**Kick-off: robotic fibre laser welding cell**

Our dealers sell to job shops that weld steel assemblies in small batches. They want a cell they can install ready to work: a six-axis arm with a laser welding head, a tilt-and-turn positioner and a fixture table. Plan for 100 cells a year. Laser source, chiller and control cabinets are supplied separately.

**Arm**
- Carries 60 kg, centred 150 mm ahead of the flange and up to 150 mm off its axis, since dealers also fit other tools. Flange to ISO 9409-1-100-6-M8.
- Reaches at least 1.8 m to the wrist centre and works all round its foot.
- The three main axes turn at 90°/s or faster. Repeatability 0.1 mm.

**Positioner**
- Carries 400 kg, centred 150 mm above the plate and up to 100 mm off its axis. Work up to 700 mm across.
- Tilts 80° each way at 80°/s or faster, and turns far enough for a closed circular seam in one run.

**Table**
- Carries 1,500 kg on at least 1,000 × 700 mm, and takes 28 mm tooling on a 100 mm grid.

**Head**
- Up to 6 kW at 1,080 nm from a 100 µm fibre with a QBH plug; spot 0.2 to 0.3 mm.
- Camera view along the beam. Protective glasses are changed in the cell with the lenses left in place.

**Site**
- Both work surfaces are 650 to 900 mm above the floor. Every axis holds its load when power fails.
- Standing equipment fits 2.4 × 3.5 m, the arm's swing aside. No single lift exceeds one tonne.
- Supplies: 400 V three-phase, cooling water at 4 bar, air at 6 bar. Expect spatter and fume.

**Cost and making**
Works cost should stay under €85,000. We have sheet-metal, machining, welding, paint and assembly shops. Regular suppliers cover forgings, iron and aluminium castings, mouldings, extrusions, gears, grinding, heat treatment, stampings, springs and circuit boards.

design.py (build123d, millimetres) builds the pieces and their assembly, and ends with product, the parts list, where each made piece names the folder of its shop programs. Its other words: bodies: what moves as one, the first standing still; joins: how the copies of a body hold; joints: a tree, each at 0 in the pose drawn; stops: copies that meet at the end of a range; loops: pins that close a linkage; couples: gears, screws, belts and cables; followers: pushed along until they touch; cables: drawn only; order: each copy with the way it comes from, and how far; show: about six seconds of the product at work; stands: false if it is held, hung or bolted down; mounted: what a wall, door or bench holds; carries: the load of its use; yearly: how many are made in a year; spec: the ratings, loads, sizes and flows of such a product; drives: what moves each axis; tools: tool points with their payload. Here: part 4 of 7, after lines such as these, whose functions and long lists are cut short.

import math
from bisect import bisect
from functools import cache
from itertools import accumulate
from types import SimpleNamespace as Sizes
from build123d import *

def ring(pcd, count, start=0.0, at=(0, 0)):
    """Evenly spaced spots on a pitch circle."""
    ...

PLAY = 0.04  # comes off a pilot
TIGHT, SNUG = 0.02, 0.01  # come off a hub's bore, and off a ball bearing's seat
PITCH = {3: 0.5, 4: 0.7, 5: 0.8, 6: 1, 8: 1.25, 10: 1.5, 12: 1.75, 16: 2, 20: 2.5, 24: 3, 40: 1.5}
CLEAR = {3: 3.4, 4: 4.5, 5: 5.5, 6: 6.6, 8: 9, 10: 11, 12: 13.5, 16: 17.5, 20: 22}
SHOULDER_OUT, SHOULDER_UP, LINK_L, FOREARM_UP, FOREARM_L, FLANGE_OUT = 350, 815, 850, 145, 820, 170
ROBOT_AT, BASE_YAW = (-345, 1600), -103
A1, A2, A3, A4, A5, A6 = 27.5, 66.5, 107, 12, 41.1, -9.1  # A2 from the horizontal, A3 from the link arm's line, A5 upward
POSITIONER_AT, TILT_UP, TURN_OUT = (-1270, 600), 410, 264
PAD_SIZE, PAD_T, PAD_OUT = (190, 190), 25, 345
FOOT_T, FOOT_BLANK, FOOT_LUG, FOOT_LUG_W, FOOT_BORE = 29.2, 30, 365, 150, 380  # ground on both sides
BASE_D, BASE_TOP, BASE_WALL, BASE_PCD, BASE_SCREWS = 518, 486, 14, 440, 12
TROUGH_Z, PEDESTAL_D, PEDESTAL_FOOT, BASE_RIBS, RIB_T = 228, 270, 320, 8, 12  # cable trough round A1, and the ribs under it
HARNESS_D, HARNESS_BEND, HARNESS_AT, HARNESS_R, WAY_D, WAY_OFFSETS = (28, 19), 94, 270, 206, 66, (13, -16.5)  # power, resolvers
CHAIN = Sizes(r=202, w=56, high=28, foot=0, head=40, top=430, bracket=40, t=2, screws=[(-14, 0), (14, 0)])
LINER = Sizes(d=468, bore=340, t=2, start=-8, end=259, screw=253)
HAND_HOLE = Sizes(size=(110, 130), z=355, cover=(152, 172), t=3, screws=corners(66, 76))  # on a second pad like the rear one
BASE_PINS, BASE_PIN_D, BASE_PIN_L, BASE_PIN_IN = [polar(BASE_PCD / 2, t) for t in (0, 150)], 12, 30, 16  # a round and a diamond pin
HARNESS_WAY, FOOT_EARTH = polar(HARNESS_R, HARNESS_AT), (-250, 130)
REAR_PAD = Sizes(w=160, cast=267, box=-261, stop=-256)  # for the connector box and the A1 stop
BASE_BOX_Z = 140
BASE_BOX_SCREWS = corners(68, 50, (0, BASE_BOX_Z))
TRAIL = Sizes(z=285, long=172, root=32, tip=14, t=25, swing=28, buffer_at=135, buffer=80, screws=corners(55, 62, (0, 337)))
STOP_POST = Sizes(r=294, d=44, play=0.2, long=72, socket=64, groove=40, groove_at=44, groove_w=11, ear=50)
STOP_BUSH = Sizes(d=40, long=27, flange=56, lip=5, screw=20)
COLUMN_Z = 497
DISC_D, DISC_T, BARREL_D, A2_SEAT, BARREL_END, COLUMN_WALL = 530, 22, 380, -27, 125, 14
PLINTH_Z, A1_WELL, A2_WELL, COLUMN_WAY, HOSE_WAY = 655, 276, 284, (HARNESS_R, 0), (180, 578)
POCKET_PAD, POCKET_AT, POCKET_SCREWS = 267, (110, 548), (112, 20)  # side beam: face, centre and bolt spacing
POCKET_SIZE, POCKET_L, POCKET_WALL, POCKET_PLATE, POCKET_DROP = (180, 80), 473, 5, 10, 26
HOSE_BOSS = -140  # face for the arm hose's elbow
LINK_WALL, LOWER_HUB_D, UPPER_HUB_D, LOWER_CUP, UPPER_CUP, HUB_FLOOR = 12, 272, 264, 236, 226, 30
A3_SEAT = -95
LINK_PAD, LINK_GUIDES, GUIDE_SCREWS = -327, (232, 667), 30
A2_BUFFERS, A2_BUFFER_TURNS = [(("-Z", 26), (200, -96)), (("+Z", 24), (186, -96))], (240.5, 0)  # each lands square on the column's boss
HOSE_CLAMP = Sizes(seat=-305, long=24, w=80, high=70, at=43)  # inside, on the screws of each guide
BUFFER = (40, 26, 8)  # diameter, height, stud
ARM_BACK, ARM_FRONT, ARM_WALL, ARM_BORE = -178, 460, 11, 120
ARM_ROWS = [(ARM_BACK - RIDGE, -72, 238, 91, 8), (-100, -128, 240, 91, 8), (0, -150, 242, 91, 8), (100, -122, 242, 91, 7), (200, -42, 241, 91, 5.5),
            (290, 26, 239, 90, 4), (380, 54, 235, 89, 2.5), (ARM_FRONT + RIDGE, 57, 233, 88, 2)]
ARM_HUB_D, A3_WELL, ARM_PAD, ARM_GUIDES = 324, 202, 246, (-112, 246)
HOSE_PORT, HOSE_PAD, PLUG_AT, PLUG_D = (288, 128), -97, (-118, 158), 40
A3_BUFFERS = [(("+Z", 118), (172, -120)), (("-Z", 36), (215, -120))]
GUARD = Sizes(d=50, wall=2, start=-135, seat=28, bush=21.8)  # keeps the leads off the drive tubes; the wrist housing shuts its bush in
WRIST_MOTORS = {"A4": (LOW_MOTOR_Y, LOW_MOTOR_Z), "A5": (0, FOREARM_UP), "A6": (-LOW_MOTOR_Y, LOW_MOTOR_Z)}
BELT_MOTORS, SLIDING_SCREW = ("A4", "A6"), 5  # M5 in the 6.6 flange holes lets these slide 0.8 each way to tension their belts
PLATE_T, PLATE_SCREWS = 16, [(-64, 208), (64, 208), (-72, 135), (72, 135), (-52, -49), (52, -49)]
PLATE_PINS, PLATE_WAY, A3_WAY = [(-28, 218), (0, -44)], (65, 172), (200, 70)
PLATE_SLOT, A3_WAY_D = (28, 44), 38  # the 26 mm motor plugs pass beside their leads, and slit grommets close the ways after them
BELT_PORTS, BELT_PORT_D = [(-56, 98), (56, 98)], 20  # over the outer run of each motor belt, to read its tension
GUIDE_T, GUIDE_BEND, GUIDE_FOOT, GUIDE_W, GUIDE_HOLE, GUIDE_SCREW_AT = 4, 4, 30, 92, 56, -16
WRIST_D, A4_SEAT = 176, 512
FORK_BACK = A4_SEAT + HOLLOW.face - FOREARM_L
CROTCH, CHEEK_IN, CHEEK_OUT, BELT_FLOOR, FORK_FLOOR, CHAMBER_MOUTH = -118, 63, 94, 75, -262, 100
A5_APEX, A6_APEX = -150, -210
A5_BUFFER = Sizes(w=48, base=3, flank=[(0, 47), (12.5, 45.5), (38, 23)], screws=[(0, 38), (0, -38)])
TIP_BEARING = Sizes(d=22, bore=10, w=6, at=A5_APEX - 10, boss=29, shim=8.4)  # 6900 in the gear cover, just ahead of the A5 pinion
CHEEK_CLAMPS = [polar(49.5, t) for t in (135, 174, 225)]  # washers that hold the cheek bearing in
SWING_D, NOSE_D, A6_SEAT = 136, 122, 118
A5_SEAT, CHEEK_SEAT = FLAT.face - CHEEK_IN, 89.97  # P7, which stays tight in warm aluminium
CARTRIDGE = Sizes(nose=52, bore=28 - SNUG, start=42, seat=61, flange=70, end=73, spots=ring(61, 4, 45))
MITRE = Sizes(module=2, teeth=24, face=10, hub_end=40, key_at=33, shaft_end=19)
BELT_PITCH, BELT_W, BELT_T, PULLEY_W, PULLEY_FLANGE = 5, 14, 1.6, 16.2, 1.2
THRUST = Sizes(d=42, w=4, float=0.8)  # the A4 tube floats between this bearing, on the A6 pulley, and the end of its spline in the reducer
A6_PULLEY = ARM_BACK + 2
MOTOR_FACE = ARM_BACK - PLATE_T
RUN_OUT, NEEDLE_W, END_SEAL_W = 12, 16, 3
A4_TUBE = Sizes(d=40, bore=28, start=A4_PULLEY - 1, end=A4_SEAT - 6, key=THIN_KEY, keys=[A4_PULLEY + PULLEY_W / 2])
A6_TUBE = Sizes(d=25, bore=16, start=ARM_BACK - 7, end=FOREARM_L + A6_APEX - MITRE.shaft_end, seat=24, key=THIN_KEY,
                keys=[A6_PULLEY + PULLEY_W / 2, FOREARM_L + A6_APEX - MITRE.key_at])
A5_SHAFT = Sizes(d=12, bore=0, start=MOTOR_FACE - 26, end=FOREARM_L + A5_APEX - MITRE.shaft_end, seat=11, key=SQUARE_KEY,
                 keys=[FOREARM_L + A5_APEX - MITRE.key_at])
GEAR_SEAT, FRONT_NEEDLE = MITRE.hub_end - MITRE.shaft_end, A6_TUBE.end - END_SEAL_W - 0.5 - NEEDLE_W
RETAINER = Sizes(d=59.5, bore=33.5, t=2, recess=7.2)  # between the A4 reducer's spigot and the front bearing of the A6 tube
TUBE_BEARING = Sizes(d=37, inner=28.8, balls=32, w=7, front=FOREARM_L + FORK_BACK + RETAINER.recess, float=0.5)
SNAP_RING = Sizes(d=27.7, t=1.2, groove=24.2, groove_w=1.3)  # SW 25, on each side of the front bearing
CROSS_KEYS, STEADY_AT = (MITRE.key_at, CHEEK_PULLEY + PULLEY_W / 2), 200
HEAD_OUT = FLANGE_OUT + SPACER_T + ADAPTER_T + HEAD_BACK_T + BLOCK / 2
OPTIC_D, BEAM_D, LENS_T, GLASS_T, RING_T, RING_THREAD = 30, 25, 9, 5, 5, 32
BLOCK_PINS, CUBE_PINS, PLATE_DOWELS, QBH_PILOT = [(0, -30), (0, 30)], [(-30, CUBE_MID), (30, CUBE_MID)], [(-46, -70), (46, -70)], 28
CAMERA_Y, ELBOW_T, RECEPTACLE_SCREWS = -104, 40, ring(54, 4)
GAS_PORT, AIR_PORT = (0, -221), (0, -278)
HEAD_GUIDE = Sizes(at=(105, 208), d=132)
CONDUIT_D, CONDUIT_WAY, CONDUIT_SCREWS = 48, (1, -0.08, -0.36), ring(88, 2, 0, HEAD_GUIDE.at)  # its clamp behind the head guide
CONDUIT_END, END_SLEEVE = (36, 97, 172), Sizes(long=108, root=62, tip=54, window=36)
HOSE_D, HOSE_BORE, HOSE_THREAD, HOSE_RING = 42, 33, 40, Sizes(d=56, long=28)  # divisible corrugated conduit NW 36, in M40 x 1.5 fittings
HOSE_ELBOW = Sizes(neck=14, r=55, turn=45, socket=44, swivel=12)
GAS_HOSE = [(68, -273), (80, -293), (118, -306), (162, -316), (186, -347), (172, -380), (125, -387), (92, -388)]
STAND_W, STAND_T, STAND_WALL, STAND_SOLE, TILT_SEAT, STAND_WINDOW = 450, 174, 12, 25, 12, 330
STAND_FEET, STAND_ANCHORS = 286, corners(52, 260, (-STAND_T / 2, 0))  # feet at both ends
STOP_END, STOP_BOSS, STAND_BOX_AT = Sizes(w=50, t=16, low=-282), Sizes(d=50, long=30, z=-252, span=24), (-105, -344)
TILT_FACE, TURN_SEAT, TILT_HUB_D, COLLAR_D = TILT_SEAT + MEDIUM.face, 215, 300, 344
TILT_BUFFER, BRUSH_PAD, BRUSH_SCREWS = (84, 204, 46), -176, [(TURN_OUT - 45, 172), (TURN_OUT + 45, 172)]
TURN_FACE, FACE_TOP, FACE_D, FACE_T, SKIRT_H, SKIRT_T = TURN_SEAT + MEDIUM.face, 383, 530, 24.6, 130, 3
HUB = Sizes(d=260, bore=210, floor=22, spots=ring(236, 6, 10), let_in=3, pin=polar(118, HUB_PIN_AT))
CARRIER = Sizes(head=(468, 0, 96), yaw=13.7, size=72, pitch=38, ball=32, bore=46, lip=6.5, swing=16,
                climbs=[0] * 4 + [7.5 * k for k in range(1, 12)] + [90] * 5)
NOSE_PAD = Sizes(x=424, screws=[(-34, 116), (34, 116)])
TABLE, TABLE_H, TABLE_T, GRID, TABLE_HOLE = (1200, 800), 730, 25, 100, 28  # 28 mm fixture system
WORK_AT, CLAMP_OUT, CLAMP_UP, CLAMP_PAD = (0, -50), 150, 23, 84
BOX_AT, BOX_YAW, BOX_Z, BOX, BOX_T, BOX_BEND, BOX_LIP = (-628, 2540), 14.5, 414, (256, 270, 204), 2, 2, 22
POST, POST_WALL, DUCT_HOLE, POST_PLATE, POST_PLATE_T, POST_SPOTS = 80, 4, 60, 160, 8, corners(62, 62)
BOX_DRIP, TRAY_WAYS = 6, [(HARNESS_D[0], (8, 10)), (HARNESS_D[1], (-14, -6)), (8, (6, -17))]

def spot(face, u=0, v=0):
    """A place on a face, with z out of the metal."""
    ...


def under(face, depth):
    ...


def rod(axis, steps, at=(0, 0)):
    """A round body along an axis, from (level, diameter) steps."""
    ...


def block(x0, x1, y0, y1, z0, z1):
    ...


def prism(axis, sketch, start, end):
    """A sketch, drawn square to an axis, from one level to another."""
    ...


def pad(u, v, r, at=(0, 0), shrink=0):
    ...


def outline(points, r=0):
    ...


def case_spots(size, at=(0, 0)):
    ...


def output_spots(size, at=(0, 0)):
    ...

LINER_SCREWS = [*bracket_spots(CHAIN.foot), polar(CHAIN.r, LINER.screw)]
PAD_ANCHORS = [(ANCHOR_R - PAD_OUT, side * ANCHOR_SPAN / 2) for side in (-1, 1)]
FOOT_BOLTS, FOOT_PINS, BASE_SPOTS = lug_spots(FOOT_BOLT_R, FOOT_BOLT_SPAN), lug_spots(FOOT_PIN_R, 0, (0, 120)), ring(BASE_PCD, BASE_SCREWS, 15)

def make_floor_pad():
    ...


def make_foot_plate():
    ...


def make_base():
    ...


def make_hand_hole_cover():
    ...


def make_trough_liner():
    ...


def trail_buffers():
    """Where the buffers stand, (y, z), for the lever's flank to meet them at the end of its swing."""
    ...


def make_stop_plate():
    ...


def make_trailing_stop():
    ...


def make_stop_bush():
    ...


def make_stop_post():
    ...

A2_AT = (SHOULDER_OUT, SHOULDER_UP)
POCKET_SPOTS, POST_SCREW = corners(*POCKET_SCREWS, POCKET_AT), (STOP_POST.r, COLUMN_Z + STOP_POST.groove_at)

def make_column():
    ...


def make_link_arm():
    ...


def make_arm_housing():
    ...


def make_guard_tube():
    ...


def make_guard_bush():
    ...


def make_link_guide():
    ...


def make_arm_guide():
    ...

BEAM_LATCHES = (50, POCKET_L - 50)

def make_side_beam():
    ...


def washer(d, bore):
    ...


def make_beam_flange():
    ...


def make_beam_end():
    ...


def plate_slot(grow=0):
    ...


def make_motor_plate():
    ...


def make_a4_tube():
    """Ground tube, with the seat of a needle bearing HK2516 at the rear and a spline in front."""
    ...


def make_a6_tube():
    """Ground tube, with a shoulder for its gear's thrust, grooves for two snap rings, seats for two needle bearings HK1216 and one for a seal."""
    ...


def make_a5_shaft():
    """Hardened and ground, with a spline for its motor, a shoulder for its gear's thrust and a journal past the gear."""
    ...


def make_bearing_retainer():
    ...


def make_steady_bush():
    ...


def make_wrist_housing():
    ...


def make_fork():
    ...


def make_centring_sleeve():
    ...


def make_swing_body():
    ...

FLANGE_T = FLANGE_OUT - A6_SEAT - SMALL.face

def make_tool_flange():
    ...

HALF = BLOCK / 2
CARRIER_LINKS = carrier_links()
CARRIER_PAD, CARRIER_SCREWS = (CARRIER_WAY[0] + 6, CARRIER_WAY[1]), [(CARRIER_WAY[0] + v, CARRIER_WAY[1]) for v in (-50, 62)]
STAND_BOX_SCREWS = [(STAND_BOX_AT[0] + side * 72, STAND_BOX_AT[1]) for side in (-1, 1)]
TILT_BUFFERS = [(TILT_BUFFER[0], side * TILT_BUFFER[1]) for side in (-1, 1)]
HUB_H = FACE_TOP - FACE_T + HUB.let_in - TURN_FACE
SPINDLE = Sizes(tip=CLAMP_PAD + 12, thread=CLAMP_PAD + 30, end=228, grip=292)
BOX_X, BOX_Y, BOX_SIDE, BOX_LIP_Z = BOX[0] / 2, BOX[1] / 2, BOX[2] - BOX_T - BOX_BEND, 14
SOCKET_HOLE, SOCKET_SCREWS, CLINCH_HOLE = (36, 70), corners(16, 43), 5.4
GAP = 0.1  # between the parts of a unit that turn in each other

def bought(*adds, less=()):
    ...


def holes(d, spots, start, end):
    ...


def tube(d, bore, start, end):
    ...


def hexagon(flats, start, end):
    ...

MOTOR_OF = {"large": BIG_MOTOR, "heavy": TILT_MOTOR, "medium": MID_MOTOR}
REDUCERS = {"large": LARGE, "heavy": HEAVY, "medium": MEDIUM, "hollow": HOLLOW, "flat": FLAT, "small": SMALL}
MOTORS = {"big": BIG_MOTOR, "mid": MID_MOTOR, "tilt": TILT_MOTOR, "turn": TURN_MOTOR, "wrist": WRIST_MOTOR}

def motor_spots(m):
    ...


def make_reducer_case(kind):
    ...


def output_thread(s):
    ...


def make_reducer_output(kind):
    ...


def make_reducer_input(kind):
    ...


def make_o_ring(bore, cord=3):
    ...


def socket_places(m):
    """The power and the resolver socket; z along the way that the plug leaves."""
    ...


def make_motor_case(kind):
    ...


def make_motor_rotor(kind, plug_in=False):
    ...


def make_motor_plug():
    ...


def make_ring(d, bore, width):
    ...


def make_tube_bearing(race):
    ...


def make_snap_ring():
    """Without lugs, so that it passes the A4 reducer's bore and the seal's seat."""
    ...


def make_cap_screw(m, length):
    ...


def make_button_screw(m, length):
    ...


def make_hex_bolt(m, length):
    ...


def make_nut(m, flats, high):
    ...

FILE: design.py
@cache
def make_pin(d, length):
    return bought(rod("Z", [(0, d - 1), (0.5, d), (length - 0.5, d), (length, d - 1)]))


@cache
def make_pull_dowel(d, length, m):
    """With a thread for the puller, and a flat that vents a blind hole."""
    return bought(make_pin(d, length), less=[*holes(m, [(0, 0)], length - 8, length), block(d / 2 - 0.1, d, -d, d, 0, length)])


@cache
def make_diamond_pin(d, length, neck, tight):
    """Its shank is pressed in; its head is relieved along x, toward the round pin or pilot."""
    shank, head = d + tight, d - PLAY / 2
    return bought(rod("Z", [(0, d - 1), (0.5, shank), (neck, shank), (neck, head), (length - 0.5, head), (length, d - 1)]),
                  less=[block(*sorted((side * d, side * 0.2 * d)), -d, d, neck, length) for side in (-1, 1)])


@cache
def make_anchor(m, grip, out):
    """The part of a chemical anchor that stands above the floor, with the resin that fills its hole."""
    filled = CLEAR[m] - GAP
    return bought(rod("Z", [(-grip, filled), (-0.5, filled), (-0.5, m), (out - 0.5, m), (out, m - 1)]))


@cache
def make_set_screw(m, length):
    return bought(rod("Z", [(-length, m - 1), (0.5 - length, m), (0, m)]), less=[hexagon(m / 2, -length / 2, 0)])


@cache
def make_buffer(d, high, stud):
    return bought(rod("Z", [(-1.5 * stud, stud), (0, stud), (0, d), (high - d / 8, d), (high, 0.8 * d)]))


@cache
def make_wrist_buffer():
    b = A5_BUFFER
    side = outline([*((v, z) for z, v in b.flank), *((-v, z) for z, v in b.flank[::-1])])
    return bought(prism("X", side, -b.w / 2, b.w / 2), less=[rod("Z", [(0, CLEAR[8]), (b.base, CLEAR[8]), (b.base, 15.5), (40, 15.5)], at) for at in b.screws])

@cache
def make_oil_plug():
    return bought(rod("Z", [(-12, 12), (0, 12), (0, 17), (3, 17)]), less=[hexagon(6, -3, 3)])


@cache
def make_belt_plug(d, rim):
    return bought(rod("Z", [(-9, d - 1), (-8, d + 1.5), (0, d + 1.5), (0, d + rim), (2, d + rim), (4, d + 2)]), less=holes(d - 5, [(0, 0)], -9, 0))


@cache
def make_grommet(d, bore, length):
    return bought(rod("Z", [(-length, d - 1), (1 - length, d + 0.5), (0, d + 0.5), (0, d + 8), (2, d + 8), (3, d + 5)]),
                  less=holes(bore, [(0, 0)], -length, 3))


@cache
def make_slot_grommet(bore):
    return bought(prism("Z", plate_slot(0.3), 1 - PLATE_T, 0), prism("Z", plate_slot(2.5), 0, 3), less=holes(bore, [(0, 0)], -PLATE_T, 3))


GRIP_D = [d + 0.2 for d in HARNESS_D]


@cache
def make_harness_grommet():
    return bought(rod("Z", [(-6, WAY_D - 1), (-4, WAY_D + 3), (4, WAY_D + 3), (6, WAY_D - 1)]),
                  less=[rod("Z", [(-6, d + 3), (-2, d), (2, d), (6, d + 3)], (x, 0)) for x, d in zip(WAY_OFFSETS, GRIP_D)])


@cache
def make_chain_bracket(high):
    c, w = CHAIN, CHAIN.w / 2
    return bought(prism("Y", pad(c.w + 2 * c.t, high + 10, 2 * c.t, (0, high / 2 + 5)), -c.bracket / 2, c.bracket / 2),
                  less=[prism("Y", pad(c.w, high + 10, c.t, (0, high / 2 + 5 + c.t)), -c.bracket, c.bracket),
                        block(-2 * w, 2 * w, -c.bracket, c.bracket, high, high + 20), *holes(CLEAR[6], c.screws, 0, c.t)])


@cache
def make_tray_grommet():
    d, long = DUCT_HOLE, BOX_T + POST_PLATE_T
    return bought(rod("Z", [(-long, d - 1), (2 - long, d + 2.5), (0, d + 2.5), (0, d + 8), (2, d + 8), (3, d + 5)]),
                  less=[rod("Z", [(-long, way + 2), (-5, way + 0.2), (-1, way + 0.2), (3, way + 2)], at) for way, at in TRAY_WAYS])


@cache
def make_floor_seal():
    """Foam edge profile round one end of the tray's floor, up to the lips; the hood squeezes it by a quarter."""
    edge = BOX_Y - 2 * BOX_T - BOX_BEND
    shell = lambda out, inside, start, end: bought(prism("Y", pad(2 * (BOX_X + out), 60, 4 + out, (0, 30 - out)), start, end),
                                                   less=[prism("Y", pad(2 * (BOX_X - inside), 60, 2, (0, 30 + BOX_T + (inside > BOX_T) * 2)), start, end)])
    return bought(shell(2, 8, edge - 6, BOX_Y - BOX_T + 1.4), less=[shell(0, BOX_T, edge - 7, edge), block(-200, 200, 0, 200, BOX_LIP_Z, 80)])


@cache
def make_top_seal():
    """Foam edge profile along the top of one side."""
    edge, high = BOX_Y - 2 * BOX_T - BOX_BEND, BOX[2] - BOX_T + 0.8
    return bought(prism("X", pad(2 * (BOX_Y - BOX_T) + 1.6, 20, 2.8, (0, high - 10)), BOX_X - 8, BOX_X + 2),
                  less=[block(BOX_X - BOX_T, BOX_X, -BOX_Y, BOX_Y, 0, BOX_SIDE), block(0, 200, -200, 200, 0, BOX_SIDE - 6),
                        *(block(0, 200, *sorted((side * (edge - 1), side * 200)), 0, BOX_SIDE) for side in (-1, 1))])


BASE_SOCKETS = [(26, (0, -26)), (18, (0, 30))]  # radius and place: motors, resolvers


@cache
def make_base_box():
    screws_at = [(y, z - BASE_BOX_Z) for y, z in BASE_BOX_SCREWS]
    return bought(prism("Z", pad(152, 128, 8), 0, 6), prism("Z", pad(116, 124, 10), 6, 56),
                  *(rod("Z", [(56, 2 * r - 8), (70, 2 * r - 8)], at) for r, at in BASE_SOCKETS),
                  less=[*holes(CLEAR[6], screws_at, 0, 6), *holes(WAY_D, [(0, 0)], 0, 44)])


HARNESS_PLUG_L = 80


@cache
def make_harness_plug(r):
    return bought(rod("Z", [(2, 2 * r), (24, 2 * r), (24, 2 * r - 6), (HARNESS_PLUG_L - 8, 2 * r - 6), (HARNESS_PLUG_L, 2 * r - 14)]),
                  less=holes(2 * r - 8, [(0, 0)], 0, 14))


def along_conduit(rows):
    """Round the conduit, at the slant that it has in the head guide."""
    return rod("Z", rows).moved(Plane((0, 0, GUIDE_T / 2), z_dir=(*CONDUIT_WAY[1:], CONDUIT_WAY[0])).location)


@cache
def make_conduit_clamp():
    """On the back of the head guide; its jaws grip the conduit."""
    spots = [(y - HEAD_GUIDE.at[0], z - HEAD_GUIDE.at[1]) for y, z in CONDUIT_SCREWS]
    bore = along_conduit([(-60, CONDUIT_D + 0.4), (60, CONDUIT_D + 0.4)])
    return bought(prism("Z", pad(102, 76, 20), -16, 0), less=[bore, *holes(CLEAR[5], spots, -16, 0)])


@cache
def make_conduit_sleeve():
    """Plugs into the head guide from the front; the leads for fibre plug and camera leave by a window."""
    s = END_SLEEVE
    cone = bought(along_conduit([(-20, s.root), (0, s.root), (s.long, s.tip)]), less=[block(-80, 80, -80, 80, -60, GUIDE_T)])
    return bought(cone, rod("Z", [(0.2, GUIDE_HOLE), (1, GUIDE_HOLE + 0.6), (GUIDE_T, GUIDE_HOLE + 0.6)]),
                  less=[along_conduit([(-20, CONDUIT_D + 0.4), (s.long + 1, CONDUIT_D + 0.4)]), rod("X", [(-50, s.window), (0, s.window)], (-4, 32))])


@cache
def make_clinch_nut():
    return bought(rod("Z", [(-1.9, CLINCH_HOLE + 0.04), (0, CLINCH_HOLE + 0.04), (0, 8), (2, 8)]), less=holes(4, [(0, 0)], -2, 2))


HOSE_FITTING_L, HOSE_GRIP, HOSE_IN = 88, HOSE_D + 0.2, 36


@cache
def make_hose_fitting():
    end = HOSE_FITTING_L
    return bought(rod("Z", [(-12, HOSE_THREAD), (0, HOSE_THREAD), (0, 54), (42, 54), (42, 48), (50, 48), (54, 62), (end - 10, 62), (end, 48)]),
                  less=[rod("Z", [(-12, HOSE_BORE), (end - HOSE_IN, HOSE_BORE), (end - HOSE_IN, HOSE_GRIP), (end, HOSE_GRIP)])])


def elbow_section(turn):
    """A place along the elbow's bend, with z the way that it runs there."""
    return Pos(HOSE_ELBOW.r, 0, HOSE_ELBOW.neck) * Rot(0, turn, 0) * Pos(-HOSE_ELBOW.r, 0, 0)


@cache
def make_hose_elbow():
    h = HOSE_ELBOW
    bend = Solid.revolve(washer(46, HOSE_BORE).faces()[0].moved(elbow_section(0)), h.turn, Axis((h.r, 0, h.neck), (0, 1, 0)))
    socket = tube(54, HOSE_GRIP, h.socket - HOSE_IN, h.socket), tube(54, HOSE_BORE, 0, h.socket - HOSE_IN)
    return bought(tube(HOSE_THREAD, HOSE_BORE, -12, 0), tube(54, HOSE_BORE, 0, h.neck), bend, *(s.moved(elbow_section(h.turn)) for s in socket))


@cache
def make_hose_clamp():
    c = HOSE_CLAMP
    return bought(prism("X", pad(c.w, c.high, 4, (0, c.high / 2)), -c.long / 2, c.long / 2),
                  less=[rod("X", [(-c.long / 2, HOSE_D + 3), (-3, HOSE_GRIP), (3, HOSE_GRIP), (c.long / 2, HOSE_D + 3)], (0, c.at)),
                        *holes(6, ring(2 * GUIDE_SCREWS, 2, 90), 0, 16)])


@cache
def make_latch():
    return bought(prism("Z", pad(52, 22, 4, (7, 0)), 0, 3), block(0, 14, -9, 9, 3, 12), block(28, 36, -18, 18, 0, 10),
                  less=holes(CLEAR[5], [(-8, 0), (22, 0)], 0, 3))


@cache
def make_lens():
    return bought(rod("Z", [(0, OPTIC_D), (LENS_T, OPTIC_D)]))


@cache
def make_cover_glass():
    return bought(rod("Z", [(0, OPTIC_D), (GLASS_T, OPTIC_D)]))


@cache
def make_slab(u, v, high):
    return bought(block(-u / 2, u / 2, -v / 2, v / 2, 0, high))


@cache
def make_receptacle():
    return bought(rod("Z", [(-4, QBH_PILOT - 1), (-3.5, QBH_PILOT - PLAY / 2), (0, QBH_PILOT - PLAY / 2), (0, 63), (5, 63), (5, 33), (29, 33),
                            (29, 36), (66, 36)]),
                  less=[*holes(CLEAR[4], RECEPTACLE_SCREWS, 0, 5), rod("Z", [(-4, 16), (40, 16), (40, 24), (66, 24)])])


@cache
def make_lock_ring():
    return bought(tube(45, 36, 29, 71))


QBH_NIPPLES, NIPPLE_END = [(-7, 80), (7, 80)], 28


@cache
def make_fibre_plug():
    """With the water jacket that takes the stripped light, and its two nipples."""
    return bought(rod("Z", [(0, 15.5), (40, 15.5), (40, 24), (72, 24), (72, 36), (88, 36), (123, 19)]),
                  *(rod("Y", [(10, 7), (NIPPLE_END, 7)], at) for at in QBH_NIPPLES),
                  less=[tube(26, 12, 76, 84), *(rod("Y", [(8, 4), (NIPPLE_END, 4)], at) for at in QBH_NIPPLES)])


@cache
def make_fibre_boot():
    return bought(rod("Z", [(123, 22), (160, 22), (170, 14)]))


@cache
def make_camera_lens():
    return bought(rod("Z", [(-6, 20), (0, 20), (0, 32), (36, 32), (36, 38), (56, 38), (56, 32), (62, 32), (62, 25), (66, 25)]))


@cache
def make_camera():
    return bought(prism("Z", pad(44, 44, 5), 62, 122), rod("Z", [(122, 14), (134, 14)]), less=holes(25, [(0, 0)], 62, 68))


ELBOW_UP = 12


@cache
def make_push_fitting():
    """A swivel elbow; the tube enters from -y."""
    return bought(rod("Z", [(-5, 8), (0, 8), (0, 12), (19, 12)]), hexagon(13, 0, 5),
                  rod("Y", [(-22, 13), (-20, 13), (-20, 11), (0, 11)], (0, ELBOW_UP)),
                  less=[rod("Z", [(-5, 4), (ELBOW_UP + 3, 4)]), rod("Y", [(-22, 6), (-10, 6), (-10, 3.8), (0, 3.8)], (0, ELBOW_UP))])


GAS_Y = GAS_HOSE[0][0]


@cache
def make_gas_valve():
    x, z = GAS_PORT
    return bought(rod("Y", [(HALF - 10, 10), (HALF, 10), (HALF, 16), (GAS_Y, 16)], GAS_PORT),
                  rod("Z", [(GAS_HOSE[0][1] + 10, 20), (z - 20, 20), (z - 20, 18), (z + 12, 18), (z + 12, 12), (z + 26, 12)], (x, GAS_Y)))


def gas_line():
    return Edge.make_spline([Vector(0, y, z) for y, z in GAS_HOSE], [Vector(0, 0.2, -1), Vector(0, -1, 0)])


@cache
def make_gas_hose():
    line, count = gas_line(), 15
    joints = [line.position_at(k / count) for k in range(count + 1)]
    link = lambda a, b: rod("Z", [(-5, 11), (-2, 19), (4, 21), (10, 17), (16, 12), ((b - a).length, 12)]).moved(Plane(a, (1, 0, 0), b - a).location)
    return bought(rod("Z", [(GAS_HOSE[0][1], 14), (GAS_HOSE[0][1] + 10, 14)], (0, GAS_Y)), *(link(a, b) for a, b in zip(joints, joints[1:])),
                  less=[block(-20, 20, 50, GAS_HOSE[-1][0] + 1, GAS_HOSE[-1][1] - 20, GAS_HOSE[-1][1] + 20)])


@cache
def make_gas_nozzle():
    y, z = GAS_HOSE[-1]
    return bought(rod("Y", [(y - 52, 7), (y - 24, 11), (y - 20, 19), (y + 1, 19)], (0, z)))


@cache
def make_brush_holder():
    z, face = BRUSH_SCREWS[0][1], BRUSH_PAD
    return bought(prism("Y", pad(150, 44, 4, (TURN_OUT, z)), face - 6, face),
                  block(TURN_OUT - 90, TURN_OUT + 90, face - 34, face - 2, z + 22, z + 34),
                  less=[rod("Y", [(face - 7, CLEAR[6]), (face, CLEAR[6])], at) for at in BRUSH_SCREWS])


@cache
def make_brush():
    z, face = BRUSH_SCREWS[0][1] + 34, BRUSH_PAD
    return bought(block(TURN_OUT - 40, TURN_OUT + 40, face - 30, face - 4, z, TURN_FACE + 36),
                  block(TURN_OUT - 16, TURN_OUT + 16, face - 4, -HUB.d / 2, TURN_FACE + 14, TURN_FACE + 36))


@cache
def make_stand_box():
    x = -STAND_T - 2
    return bought(prism("X", pad(172, 100, 8, STAND_BOX_AT), x - 6, x), prism("X", pad(124, 126, 10, STAND_BOX_AT), x - 56, x - 6),
                  less=[*(rod("X", [(x - 6, CLEAR[6]), (x, CLEAR[6])], at) for at in STAND_BOX_SCREWS),
                        rod("X", [(x - 44, 50), (x, 50)], STAND_BOX_AT)])


def carrier_ball(end):
    return Solid.make_sphere(CARRIER.ball).intersect(block(-40, 40, -40, 40, -9, end)).solid()


def carrier_socket(at):
    return Solid.make_sphere(CARRIER.ball + GAP).moved(at)


@cache
def make_carrier_link():
    """A ball behind, and a closed frame whose socket snaps over the next link's ball."""
    c = CARRIER
    return bought(carrier_ball(14.5), rod("Z", [(14, 57), (20, 57)]), prism("Z", pad(c.size, c.size, 16), 20, c.pitch + c.lip),
                  less=[carrier_socket(Pos(0, 0, c.pitch)), *holes(c.bore, [(0, 0)], -10, c.pitch)])


@cache
def make_carrier_foot():
    c, at = CARRIER, CARRIER_LINKS[0]
    neck = bought(prism("Z", pad(c.size, c.size, 16), -64, c.lip).moved(at), less=[block(-40, 8, -200, 0, -420, -300)])
    return bought(prism("X", pad(140, 76, 8, CARRIER_PAD), 2, 8), neck,
                  less=[carrier_socket(at), rod("Z", [(-70, c.bore), (0, c.bore)]).moved(at),
                        *(rod("X", [(2, CLEAR[8]), (8, CLEAR[8])], s) for s in CARRIER_SCREWS)])


CARRIER_BLOCK = Sizes(end=CARRIER.head[0] + CARRIER.size / 2, w=92, low=CARRIER.head[2] + 9, top=130, bore=38)


@cache
def make_carrier_head():
    """Its spigot keeps the last link upright; the leads are tied where they leave it."""
    c, b, x = CARRIER, CARRIER_BLOCK, NOSE_PAD.x
    ball = [part.moved(Pos(c.head)) for part in (carrier_ball(9), rod("Z", [(-34, c.bore - 2 * GAP), (0, c.bore - 2 * GAP)]))]
    return bought(prism("Z", pad(b.end - x, b.w, 3, ((b.end + x) / 2, 0)), b.low, b.top), *ball,
                  less=[*holes(b.bore, [c.head[:2]], 0, b.top),
                        *(rod("X", [(x, CLEAR[8]), (x + 8, CLEAR[8]), (x + 8, 14), (b.end, 14)], s) for s in NOSE_PAD.screws)])


@cache
def make_carrier_end():
    (x, _, z), y = CARRIER.head, -CARRIER_BLOCK.w / 2
    side = outline([(x - 30, z - 11), (x + 23, z - 11), (x + 19, z + 23), (x - 17, z + 71), (x - 30, z + 71)], 3)
    return bought(prism("Y", side, y - 4, y), less=[rod("Y", [(y - 4, 11), (y, 11)], (x + 6, z + 2))])


@cache
def make_levelling_foot():
    return bought(rod("Z", [(0, 104), (8, 106), (18, 92), (28, 56), (32, 34), (40, 34), (40, 24), (130, 24)]))


@cache
def make_clamp_handle():
    return bought(rod("Z", [(SPINDLE.end, 24), (SPINDLE.end + 4, 29), (SPINDLE.grip + 8, 29), (SPINDLE.grip + 13, 22)]),
                  less=holes(11.92, [(0, 0)], SPINDLE.end, SPINDLE.grip))


@cache
def make_clamp_pad():
    x = CLAMP_PAD
    return bought(rod("Z", [(x, 30), (x + 5, 40), (x + 14, 42), (x + 24, 34), (x + 29, 20)]), less=holes(10, [(0, 0)], SPINDLE.tip, x + 29))


@cache
def make_box_socket():
    return bought(prism("Z", pad(44, 98, 4), 0, 4), prism("Z", pad(42, 76, 5), 4, 44), prism("Z", pad(34, 66, 4), -14, 0),
                  less=holes(CLEAR[4], SOCKET_SCREWS, 0, 4))


# ================================================================ Where everything stands
WORLD = Pos(0, 0, 0)
BASE = Pos(*ROBOT_AT, PAD_T) * Rot(0, 0, BASE_YAW)
COLUMN = BASE * Rot(0, 0, A1)
LINK = COLUMN * Pos(SHOULDER_OUT, 0, SHOULDER_UP) * Rot(0, -A2, 0)
ARM = LINK * Pos(LINK_L, 0, 0) * Rot(0, A3, 0)
FOREARM = ARM * spot(("+X", 0), 0, FOREARM_UP)  # z along A4
FORK = ARM * Pos(FOREARM_L, 0, FOREARM_UP) * Rot(A4, 0, 0)
SHAFTS = FOREARM * Rot(0, 0, A4)  # the same, turned with the fork
SWING = FORK * Rot(0, -A5, 0)
TOOL = SWING * Rot(A6, 0, 0) * spot(("+X", FLANGE_OUT - FLANGE_T))
HEAD = SWING * Rot(A6, 0, 0) * Pos(HEAD_OUT, 0, 0)
TILT = Pos(*POSITIONER_AT, TILT_UP)
TURN = TILT * Pos(TURN_OUT, 0, TURN_FACE)
FACE = TURN * Pos(0, 0, HUB_H - HUB.let_in)
TOP = Pos(0, 0, TABLE_H)
WORK = TOP * Pos(*WORK_AT)
JUNCTION = Pos(*BOX_AT, BOX_Z) * Rot(0, 0, BOX_YAW)
FLIP = Rot(180, 0, 0)

ORANGE, RED_ORANGE, GREY, BLACK, YELLOW, RED = (c + " paint" for c in ("#ee7a1e", "#c8482e", "#c6c9bf", "#17171a", "#dcaa1a", "#dc2028"))
SILVER, DARK = "#b9b6ad aluminium", "#2e2c2c aluminium"
S235, ALLOY, CAST_ALLOY, SHEET_ALLOY, TOUGH = "mild steel S235", "aluminium 6061-T6", "aluminium A356", "aluminium 5052-H32", "alloy steel 42CrMo4"
S355 = "structural steel S355"
PIECES, AT, SHAPE, BODIES = {}, {}, {}, {"ground": []}


def piece(name, body, places, entry, make, *sizes):
    """Enters a piece with its copies; body is one name, or one for each copy."""
    PIECES[name], AT[name], SHAPE[name] = entry, places, lambda: make(*sizes)
    for k in range(len(places)):
        BODIES.setdefault(body if isinstance(body, str) else body[k], []).append(f"{name}-{k + 1}")


def made(name, body, places, make, material, finish, **more):
    piece(name, body, places, {"folder": make.__name__[5:], "material": material, "finish": finish, **more}, make)


def unit(name, body, places, sold_as, grams, finish, make, *sizes, material="steel", **more):
    piece(name, body, places, {"bought": sold_as, "grams": grams, "finish": finish, "material": material, **more}, make, *sizes)


def screws(name, body, places, m, length, kind="ISO4762", finish="blackened steel"):
    """Screws in tapped holes go in with thread lock, which also seals them; earth screws go in dry, on bare metal."""
    make = {"ISO4762": make_cap_screw, "ISO7380": make_button_screw, "ISO4017": make_hex_bolt, "ISO4026": make_set_screw}[kind]
    piece(name, body, places, {"bought": f"{kind} M{m}x{length}", "finish": finish}, make, m, length)


def o_rings(name, body, places, bore, cord, **more):
    piece(name, body, places, {"bought": f"ORING {bore}x{cord}", **more}, make_o_ring, bore, cord)


def dowels(name, body, places, d, length):
    piece(name, body, places, {"bought": f"ISO2338 {d}x{length}"}, make_pin, d, length)


def on(frame, face, spots):
    return [frame * spot(face, *at) for at in spots]


def threads(d, spots, start, end, male=False, pitch=0):
    return [{"male": male, "d": d, "pitch": pitch or PITCH[d], "from": [*at, start], "to": [*at, end]} for at in spots]


def placed(name):
    return [at * SHAPE[name]() for at in AT[name]]


CENTRE = [(0, 0)]

# ---- Foot, castings and what is screwed to them
PADS = [BASE * Rot(0, 0, t) * Pos(PAD_OUT, 0, -PAD_T) for t in (0, 120, 240)]
made("Floor pad", "ground", PADS, make_floor_pad, S235, "zinc steel")
ANCHORS = [at for p in PADS for at in on(p, ("+Z", PAD_T), PAD_ANCHORS)] + on(TILT, ("+Z", STAND_SOLE - TILT_UP), STAND_ANCHORS)
unit("Anchor stud", "ground", ANCHORS, "chemical anchor M16, resin-filled in its hole", 85, "zinc steel", make_anchor, 16, PAD_T, 25,
     threads=threads(16, CENTRE, 0, 25, True))
piece("Anchor washer", "ground", ANCHORS, {"bought": "ISO7089 M16", "finish": "zinc steel"}, make_ring, 30, 17, 3)
piece("Anchor nut", "ground", [at * Pos(0, 0, 3) for at in ANCHORS], {"bought": "ISO4032 M16", "finish": "zinc steel"}, make_nut, 16, 24, 14.8)
ROUND_PIN, DIAMOND_PIN = on(BASE, ("+Z", 2 - PAD_T), FOOT_PINS)
BASE_PIN_SEATS = on(BASE, ("+Z", FOOT_T - BASE_PIN_IN), BASE_PINS)
dowels("Base pin", "ground", BASE_PIN_SEATS[:1], BASE_PIN_D, BASE_PIN_L)
unit("Base diamond pin", "ground", [BASE_PIN_SEATS[1] * Rot(0, 0, -15)], "ground diamond locating pin 12 r6 x 30", 20, "steel", make_diamond_pin,
     BASE_PIN_D, BASE_PIN_L, BASE_PIN_IN, 1.4 * TIGHT)
dowels("Foot pin", "ground", [ROUND_PIN], 20, 50)
unit("Diamond pin", "ground", [DIAMOND_PIN * Rot(0, 0, 150)], "ground diamond locating pin 20 r6 x 50", 90, "steel", make_diamond_pin,
     20, 50, PAD_T - 2, 2 * TIGHT)
made("Foot plate", "ground", [BASE], make_foot_plate, S235, "#d8603a paint")
screws("Foot bolt", "ground", on(BASE, ("+Z", FOOT_T), FOOT_BOLTS), 20, 50, "ISO4017")
screws("Base screw", "ground", on(BASE, ("-Z", 17), BASE_SPOTS), 16, 35)
made("Base", "ground", [BASE], make_base, "cast iron", BLACK)
HAND_COVER = BASE * spot(("-Y", REAR_PAD.stop), 0, HAND_HOLE.z)
made("Hand hole cover", "ground", [HAND_COVER], make_hand_hole_cover, "steel DC01", BLACK)
screws("Hand hole screw", "ground", on(HAND_COVER, ("+Z", HAND_HOLE.t), HAND_HOLE.screws), 6, 12, "ISO7380")
made("Trough liner", "ground", [BASE * Pos(0, 0, TROUGH_Z)], make_trough_liner, "galvanised steel DX51D", "zinc steel")
CHAIN_ENDS = [BASE * Rot(0, 0, CHAIN.foot) * Pos(CHAIN.r, 0, TROUGH_Z + LINER.t), COLUMN * Rot(0, 0, CHAIN.head) * Pos(CHAIN.r, 0, COLUMN_Z) * FLIP]
for name, carrier, at, high in (("foot", "ground", CHAIN_ENDS[0], CHAIN.high + 8), ("head", "column", CHAIN_ENDS[1], COLUMN_Z - CHAIN.top + CHAIN.high / 2)):
    unit(f"Chain {name} bracket", carrier, [at], f"{name} bracket with strain relief for a side-bow energy chain 56 x 28", round(35 + 1.2 * high), "zinc steel",
         make_chain_bracket, high)
screws("Chain screw", ["ground", "ground", "column", "column", "ground"],
       [*(s for at in CHAIN_ENDS for s in on(at, ("+Z", CHAIN.t), CHAIN.screws)), BASE * spot(("+Z", TROUGH_Z + LINER.t), *LINER_SCREWS[-1])], 6, 12,
       "ISO7380", "zinc steel")
BASE_BOX = BASE * spot(("-X", REAR_PAD.box), 0, BASE_BOX_Z) * Rot(0, 0, 180)
HARNESS_PLUGS = on(BASE_BOX, ("+Z", 56), [at for _, at in BASE_SOCKETS])
unit("Base connector box", "ground", [BASE_BOX], "sealed connector box with motor and resolver sockets", 1500, BLACK, make_base_box, material="aluminium",
     threads=[t for r, at in BASE_SOCKETS for t in threads(2 * r - 8, [at], 56, 70, True, 1.5)])
screws("Base box screw", "ground", on(BASE, ("-X", REAR_PAD.box - 6), BASE_BOX_SCREWS), 6, 16)
for name, at, (r, _) in zip(("Power plug", "Resolver plug"), HARNESS_PLUGS, BASE_SOCKETS):
    unit(name, "ground", [at], f"keyed circular harness plug, {name.split()[0].lower()} insert", 12 * r, "#55565a steel", make_harness_plug, r,
         material="zinc", threads=threads(2 * r - 8, CENTRE, 2, 14, pitch=1.5))
TRAIL_FACE = ("-X", REAR_PAD.stop - TRAIL.t)
TRAIL_BUSHES = on(BASE, TRAIL_FACE, [(0, TRAIL.z), *trail_buffers()])
A1_POST = COLUMN * spot(("-Z", COLUMN_Z), STOP_POST.r, 0)
made("Stop plate", "ground", [BASE], make_stop_plate, S355, BLACK)
screws("Stop plate screw", "ground", on(BASE, under(TRAIL_FACE, 17), TRAIL.screws), 16, 30)
made("Stop bush", "ground", TRAIL_BUSHES, make_stop_bush, "steel C45", "blackened steel")
screws("Stop bush screw", "ground", [at * Pos(0, 0, STOP_BUSH.long + STOP_BUSH.lip) for at in TRAIL_BUSHES], STOP_BUSH.screw, 55)
unit("Ring buffer", "ground", [at * Pos(0, 0, 1) for at in TRAIL_BUSHES[1:]], "polyurethane ring buffer 80 x 40 x 25", 115, "black rubber", make_ring,
     TRAIL.buffer, STOP_BUSH.d - 0.4, TRAIL.t, material="TPU")
made("Trailing stop", "trailing stop", [TRAIL_BUSHES[0] * Rot(0, 0, 180 - TRAIL.swing) * Pos(0, 0, 1)], make_trailing_stop, S355, "zinc steel")
made("Stop post", "column", [A1_POST], make_stop_post, S235, "blackened steel")
screws("Stop post screw", "column", on(COLUMN, ("-Y", -STOP_POST.ear), [POST_SCREW]), 10, 30, "ISO4026")
made("Rotating column", "column", [COLUMN], make_column, "ductile iron", ORANGE)
made("Link arm", "link arm", [LINK], make_link_arm, "ductile iron", ORANGE)
made("Arm housing", "arm", [ARM], make_arm_housing, CAST_ALLOY, ORANGE)
BEAM = COLUMN * spot(("+Y", POCKET_PAD), *POCKET_AT) * Pos(0, POCKET_DROP, 0)
made("Beam flange", "column", [BEAM * Pos(0, -10, 0)], make_beam_flange, S235, RED)
made("Side beam", "column", [BEAM * Pos(0, 0, POCKET_PLATE)], make_side_beam, S235, RED)
made("Beam end", "column", [BEAM * Pos(0, 0, POCKET_PLATE + POCKET_L)], make_beam_end, S235, RED)
screws("Beam screw", "column", on(COLUMN, ("+Y", POCKET_PAD + POCKET_PLATE), POCKET_SPOTS), 12, 30)
LATCHES = [at * Rot(0, 0, 180) for at in on(BEAM * Pos(0, 0, POCKET_PLATE), ("+X", POCKET_SIZE[0] / 2), [(14, z) for z in BEAM_LATCHES])]
unit("Beam catch", "column", LATCHES, "steel catch 55 mm", 70, "blackened steel", make_latch)
screws("Catch screw", "column", [at * Pos(x, 0, 3) for at in LATCHES for x in (-8, 22)], 5, 8, "ISO7380")
BUFFER_PLACES = [*(LINK * Rot(0, -turn, 0) * spot(face, *at) for (face, at), turn in zip(A2_BUFFERS, A2_BUFFER_TURNS)),
                 *(ARM * spot(face, *at) for face, at in A3_BUFFERS),
                 *on(TILT, ("-Z", TILT_BUFFER[2]), TILT_BUFFERS)]
unit("Stop buffer", ["link arm", "link arm", "arm", "arm", "tilt", "tilt"], BUFFER_PLACES, "polyurethane stop buffer 40 x 26, M8 stud", 60,
     "black rubber", make_buffer, *BUFFER, material="TPU", threads=threads(8, CENTRE, 0, -12, True))
unit("Belt plug", "arm", on(ARM, ("-Y", A3_SEAT), [PLUG_AT]), "sealing plug 40", 14, "#3a3034 rubber", make_belt_plug, PLUG_D, 10,
     material="rubber NBR")
unit("Port plug", "arm", on(ARM, ("-X", MOTOR_FACE), BELT_PORTS), "sealing plug 20", 4, "#3a3034 rubber", make_belt_plug, BELT_PORT_D, 6,
     material="rubber NBR")
HARNESS_CLAMPS = [BASE * Pos(*HARNESS_WAY, TROUGH_Z - BASE_WALL / 2) * Rot(0, 0, HARNESS_AT), COLUMN * Pos(*COLUMN_WAY, COLUMN_Z + 27)]
unit("Harness grommet", ["ground", "column"], HARNESS_CLAMPS, "slit two-hole grommet 66, gripping cables of 28 and 19", 40, "black rubber",
     make_harness_grommet, material="rubber NBR")
unit("Plate grommet", "arm", on(ARM, ("-X", MOTOR_FACE), [PLATE_WAY]), "slit oblong cable grommet 28 x 44 / 18", 16, "black rubber", make_slot_grommet, 18.4,
     material="rubber NBR")
screws("Foot earth screw", "ground", on(BASE, ("+Z", FOOT_T), [FOOT_EARTH]), 6, 12, finish="zinc steel")
unit("Arm grommet", "arm", on(ARM, ("+Y", ARM_ROWS[0][3]), [A3_WAY]), "slit cable grommet 38 / 22", 12, "black rubber", make_grommet, A3_WAY_D, 22,
     ARM_WALL - 1, material="rubber NBR")
# Both fittings are divisible: they close round the hose after the leads, with their plugs on, have been drawn through the bare threads
unit("Hose fitting", "arm", on(ARM, ("-Y", HOSE_PAD), [HOSE_PORT]), "divisible conduit fitting M40 x 1.5, NW 36, with seal and locking clip", 110,
     "black plastic", make_hose_fitting, material="PA6", threads=threads(HOSE_THREAD, CENTRE, 0, -12, True))
ELBOW_AT = COLUMN * spot(("-Y", HOSE_BOSS), *HOSE_WAY) * Rot(0, 0, HOSE_ELBOW.swivel)
unit("Hose elbow", "column", [ELBOW_AT], "divisible 45 degree swivel conduit elbow M40 x 1.5, NW 36, with seal and locking clip", 130, "black plastic",
     make_hose_elbow, material="PA6", threads=threads(HOSE_THREAD, CENTRE, 0, -12, True))
GUIDES = [*(LINK * spot(("-Y", LINK_PAD), x, 0) for x in LINK_GUIDES), *(ARM * spot(("+Z", ARM_PAD), x, 0) for x in ARM_GUIDES)]
made("Link guide", "link arm", GUIDES[:2], make_link_guide, S355, "#d9d9d6 paint")
made("Arm guide", "arm", GUIDES[2:], make_arm_guide, S355, "#928d8a paint")
guide_screws = lambda guides: [g * Pos(GUIDE_SCREW_AT, side * GUIDE_SCREWS, GUIDE_T) for g in guides for side in (-1, 1)]
screws("Link guide screw", "link arm", guide_screws(GUIDES[:2]), 6, 40)
screws("Guide screw", "arm", guide_screws(GUIDES[2:]), 6, 16)
HOSE_CLAMPS = on(LINK, ("+Y", HOSE_CLAMP.seat), [(x + GUIDE_SCREW_AT, 0) for x in LINK_GUIDES])
unit("Hose clamp", "link arm", HOSE_CLAMPS, "hinged conduit clamp NW 36, with a rib that grips the corrugation and two M6 inserts", 70, "black plastic",
     make_hose_clamp, material="PA6", threads=threads(6, ring(2 * GUIDE_SCREWS, 2, 90), 0, 16))

# ---- Reducers and motors
REDUCER_SOLD = {"large": ("cycloidal reducer 4400 N m with main bearing", 52000), "medium": ("cycloidal reducer 1960 N m with main bearing", 27000),
                "heavy": ("cycloidal reducer 3100 N m with main bearing", 34000),
                "hollow": ("hollow cycloidal reducer 300 N m with crossed roller bearing", 5200),
                "flat": ("flat cycloidal reducer 260 N m with main bearing", 3200),
                "small": ("cycloidal reducer 140 N m with crossed roller bearing", 3300)}
# The motors' torques are those at standstill; their powers hold at 3000 rpm
MOTOR_SOLD = {"big": ("AC servomotor 5 kW 27 N m 3000 rpm with resolver and 24 V brake 32 N m", 25000),
              "mid": ("AC servomotor 3 kW 14 N m 3000 rpm with resolver and 24 V brake 18 N m", 14000),
              "tilt": ("AC servomotor 3.7 kW 18 N m 3000 rpm with resolver and 24 V brake 24 N m", 18000),
              "turn": ("AC servomotor 3 kW 14 N m 3000 rpm with absolute resolver and 24 V brake 18 N m", 19000),
              "wrist": ("AC servomotor 1 kW 4.8 N m 3000 rpm with resolver and 24 V brake 5 N m", 5200)}
RATIO = {"A1": 140, "A2": 175, "A3": 140, "A4": 55, "A5": 73, "A6": 44, "Tilt": 189, "Turn": 140}  # the motor belts of A4 and A6 add 1.25
SEAT, MOTOR_AT, SOCKETS = {}, {}, {}


def reducer(axis, kind, seat, output_at, bodies, grip, case_length, out_length, finish=ORANGE):
    """bodies: those of case, output and input; grip: the wall under the output screws."""
    s, m, (sold, grams) = REDUCERS[kind], MOTOR_OF.get(kind), REDUCER_SOLD[kind]
    sold, SEAT[axis] = f"{sold}, {RATIO[axis]}:1", seat
    unit(f"{axis} reducer case", bodies[0], [seat], sold, grams * 0.5, finish, make_reducer_case, kind,
         **({"threads": threads(m.screw, motor_spots(m), -s.back, 24 - s.back)} if m else {}))
    unit(f"{axis} reducer output", bodies[1], [output_at], sold, grams * 0.45, finish, make_reducer_output, kind,
         threads=threads(s.out_screw, output_spots(s), s.face, s.face - output_thread(s)))
    piece(f"{axis} reducer input", bodies[2], [seat], {"bought": sold, "finish": "steel", "material": "steel"}, make_reducer_input, kind)
    screws(f"{axis} case screw", bodies[0], on(seat, ("+Z", s.thick), case_spots(s)), s.screw, case_length, finish="#8c3414 paint")
    screws(f"{axis} output screw", bodies[1], on(output_at, ("+Z", s.face + grip), output_spots(s)), s.out_screw, out_length, finish="#8c3414 paint")
    if m:
        o_rings(f"{axis} O-ring", bodies[0], [seat * Pos(0, 0, 1.15)], s.pilot + 4, 3)

def motor(axis, kind, at, body, turns, length, rotor_at=None):
    m, (sold, grams), plug_in = MOTORS[kind], MOTOR_SOLD[kind], axis == "A5"
    sold, MOTOR_AT[axis], SOCKETS[axis] = sold + ", splined hollow shaft" * plug_in, at, [at * s for s in socket_places(m)]
    pins = [{"male": True, "d": 20, "pitch": 1, "from": [*s.position], "to": [*(s * Pos(0, 0, 12)).position]} for s in socket_places(m)]
    unit(f"{axis} motor", body, [at], sold, grams * 0.75, "#1e1e20 paint", make_motor_case, kind, material="aluminium", threads=pins)
    unit(f"{axis} motor rotor", turns, [rotor_at or at], sold, grams * 0.25, "steel", make_motor_rotor, kind, plug_in)
    slides = axis in BELT_MOTORS
    screws(f"{axis} motor screw", body, on(at, ("-Z", -m.lug - slides), motor_spots(m)), SLIDING_SCREW if slides else m.screw, length)
    if slides:
        piece(f"{axis} motor washer", body, on(at, ("-Z", -m.lug), motor_spots(m)), {"bought": "ISO7089 M5"}, make_ring, 10, 5.3, 1)
    unit(f"{axis} motor plug", body, SOCKETS[axis], "keyed circular servo plug, power or resolver insert", 90, "#55565a steel", make_motor_plug,
         material="zinc", threads=threads(20, CENTRE, 3, 12, pitch=1))


MAIN_JOINTS = {  # reducer, motor, its turn about the axis, seat of the case, place of the output, bodies of case and output, wall under the output screws
    "A1": ("large", "big", 90, COLUMN * spot(("-Z", COLUMN_Z)), BASE * spot(("-Z", COLUMN_Z)), "column", "ground", HUB_FLOOR),
    "A2": ("large", "big", 0, COLUMN * spot(("-Y", A2_SEAT), *A2_AT), LINK * spot(("-Y", A2_SEAT)), "column", "link arm", HUB_FLOOR),
    "A3": ("medium", "mid", 180, ARM * spot(("-Y", A3_SEAT)), LINK * spot(("-Y", A3_SEAT), LINK_L, 0), "arm", "link arm", HUB_FLOOR),
    "Tilt": ("heavy", "tilt", 180, TILT * spot(("+X", TILT_SEAT)), TILT * spot(("+X", TILT_SEAT)), "ground", "tilt", HUB_FLOOR),
    "Turn": ("medium", "turn", -90, TILT * spot(("+Z", TURN_SEAT), TURN_OUT, 0), TILT * spot(("+Z", TURN_SEAT), TURN_OUT, 0), "tilt", "face plate",
             HUB.floor)}
for axis, (kind, size, turn, seat, output_at, carrier, driven, grip) in MAIN_JOINTS.items():
    big, face = kind == "large", seat * Pos(0, 0, -REDUCERS[kind].back)
    reducer(axis, kind, seat, output_at, (carrier, driven, f"{axis} rotor"), grip, 40 if big else 35, 60 if big else 45 if axis == "Turn" else 50,
            ORANGE if axis[0] == "A" else RED_ORANGE)
    motor(axis, size, face * Rot(0, 0, turn), carrier, f"{axis} rotor", 30 if kind == "medium" else 35, face)
reducer("A4", "hollow", FOREARM * Pos(0, 0, A4_SEAT), SHAFTS * Pos(0, 0, A4_SEAT), ("arm", "fork", "A4 tube"), FORK_FLOOR - FORK_BACK, 80, 40,
        "blackened steel")
reducer("A5", "flat", SWING * spot(("-Y", A5_SEAT)), FORK * spot(("-Y", A5_SEAT)), ("swing", "fork", "A5 input"), BELT_FLOOR - CHEEK_IN, 22, 25)
reducer("A6", "small", SWING * spot(("+X", A6_SEAT)), SWING * Rot(A6, 0, 0) * spot(("+X", A6_SEAT)), ("swing", "flange", "A6 input"), FLANGE_T - 8,
        20, 25)
for axis, turn, turns in (("A4", -90, "A4 rotor"), ("A5", -90, "A5 shaft"), ("A6", 180, "A6 rotor")):
    face = ARM * spot(("+X", MOTOR_FACE), *WRIST_MOTORS[axis])
    motor(axis, "wrist", face * Rot(0, 0, turn), "arm", turns, 20, face * Rot(0, 0, A4 * (axis == "A5")))

# ---- Forearm and wrist
made("Motor plate", "arm", [ARM], make_motor_plate, ALLOY, DARK)
dowels("Plate pin", "arm", on(ARM, ("-X", ARM_BACK + 9), PLATE_PINS), 6, 20)
screws("Plate screw", "arm", on(ARM, ("-X", MOTOR_FACE), PLATE_SCREWS), 8, 30)
made("Wrist housing", "arm", [FOREARM], make_wrist_housing, ALLOY, ORANGE)
made("Wrist fork", "fork", [FORK], make_fork, CAST_ALLOY, ORANGE)
made("Swing body", "swing", [SWING], make_swing_body, CAST_ALLOY, ORANGE)
made("Tool flange", "flange", [TOOL], make_tool_flange, TOUGH, "blackened steel")
made("A4 drive tube", "A4 tube", [FOREARM], make_a4_tube, TOUGH, "steel")
made("A6 drive tube", "A6 tube", [SHAFTS], make_a6_tube, "hardened shaft steel", "steel")
made("A5 drive shaft", "A5 shaft", [SHAFTS], make_a5_shaft, TOUGH, "steel")
along = lambda z: FOREARM * Pos(0, 0, z)
made("Steady bush", "A5 shaft", [along(STEADY_AT)], make_steady_bush, "acetal (POM)", "white plastic")
made("Guard tube", "arm", [along(GUARD.start)], make_guard_tube, ALLOY, "aluminium")
made("Guard bush", "arm", [along(ARM_FRONT - GUARD.seat)], make_guard_bush, ALLOY, "aluminium")
unit("Large needle bearing", "A4 tube", [along(A4_TUBE.start)], "sealed needle bearing HK2516-2RS", 27, "steel", make_ring, 32, A6_TUBE.d + 0.04,
     NEEDLE_W)
unit("Needle bearing", "A6 tube", [along(A6_TUBE.start), along(FRONT_NEEDLE)], "sealed needle bearing HK1216-2RS", 12, "steel", make_ring,
     18, A5_SHAFT.d + 0.04, NEEDLE_W)
unit("Thrust bearing", "A6 tube", [along(A6_PULLEY + PULLEY_W)], "axial needle bearing AXK 2542 between two washers AS 2542", 21, "steel", make_ring,
     THRUST.d, A6_TUBE.d + 0.1, THRUST.w)
made("Bearing retainer", "fork", [along(FOREARM_L + FORK_BACK + RETAINER.recess - RETAINER.t)], make_bearing_retainer, "steel DC01", "steel")
CROSS = {"A5 cross": FORK * spot(("-Y", 0), A5_APEX, 0), "A6 cross": FORK * spot(("+Y", 0), A6_APEX, 0), "A6 centre": SWING * spot(("+Y", 0))}
CROSS_ON, MESHED = ["fork", "fork", "swing"], [at * Rot(0, 0, 180 / MITRE.teeth) for at in CROSS.values()]


def bearings(name, sold_as, bore, inner, d, width, places, inner_on, outer_on, **more):
    piece(name + " inner ring", inner_on, places, {"bought": sold_as, **more}, make_ring, inner, bore, width)
    piece(name + " outer ring", outer_on, places, {"bought": sold_as, **more}, make_ring, d, inner + GAP, width)


twice = lambda names: [n for n in names for _ in range(2)]
# Clearance C4, since the fork's P7 seat closes the thin outer ring
for race, race_on in (("inner", "A6 tube"), ("outer", ["arm", "fork"])):
    unit(f"Tube bearing {race} ring", race_on, [along(A6_TUBE.start), along(TUBE_BEARING.front)], "sealed ball bearing 6805-2RS C4, 25 x 37 x 7", 11,
         "steel", make_tube_bearing, race)
unit("Snap ring", "A6 tube", [along(TUBE_BEARING.front + z) for z in (-SNAP_RING.t, TUBE_BEARING.w)], "snap ring (circlip without lugs) SW 25", 1.2,
     "blackened steel", make_snap_ring, material="spring steel", flexible=True)
bearings("Cross bearing", "BEARING 6001", 12, 17.1, 28, 8,
         [at * Pos(0, 0, z) for at in CROSS.values() for z in (CARTRIDGE.start, CARTRIDGE.end - 8)], twice(CROSS), twice(CROSS_ON))
bearings("Cheek bearing", "sealed thin ball bearing 6814, 70 x 90 x 10", 70, 79, 90, 10, [FORK * spot(("+Y", CHEEK_IN + 2))], "swing", "fork",
         grams=75, material="steel", finish="steel")
CHEEK_WASHERS = on(FORK, ("+Y", BELT_FLOOR), CHEEK_CLAMPS)
unit("Bearing washer", "fork", CHEEK_WASHERS, "large washer ISO 7093 M4", 0.8, "zinc steel", make_ring, 12, 4.3, 1)
screws("Bearing screw", "fork", [at * Pos(0, 0, 1) for at in CHEEK_WASHERS], 4, 6, "ISO7380")
bearings("Tip bearing", "BEARING 6900", TIP_BEARING.bore, 13.8, TIP_BEARING.d, TIP_BEARING.w, [along(FOREARM_L + TIP_BEARING.at)], "A5 shaft", "fork")
made("Centring sleeve", "fork", [FORK * spot(("-Y", 0))], make_centring_sleeve, ALLOY, "aluminium")
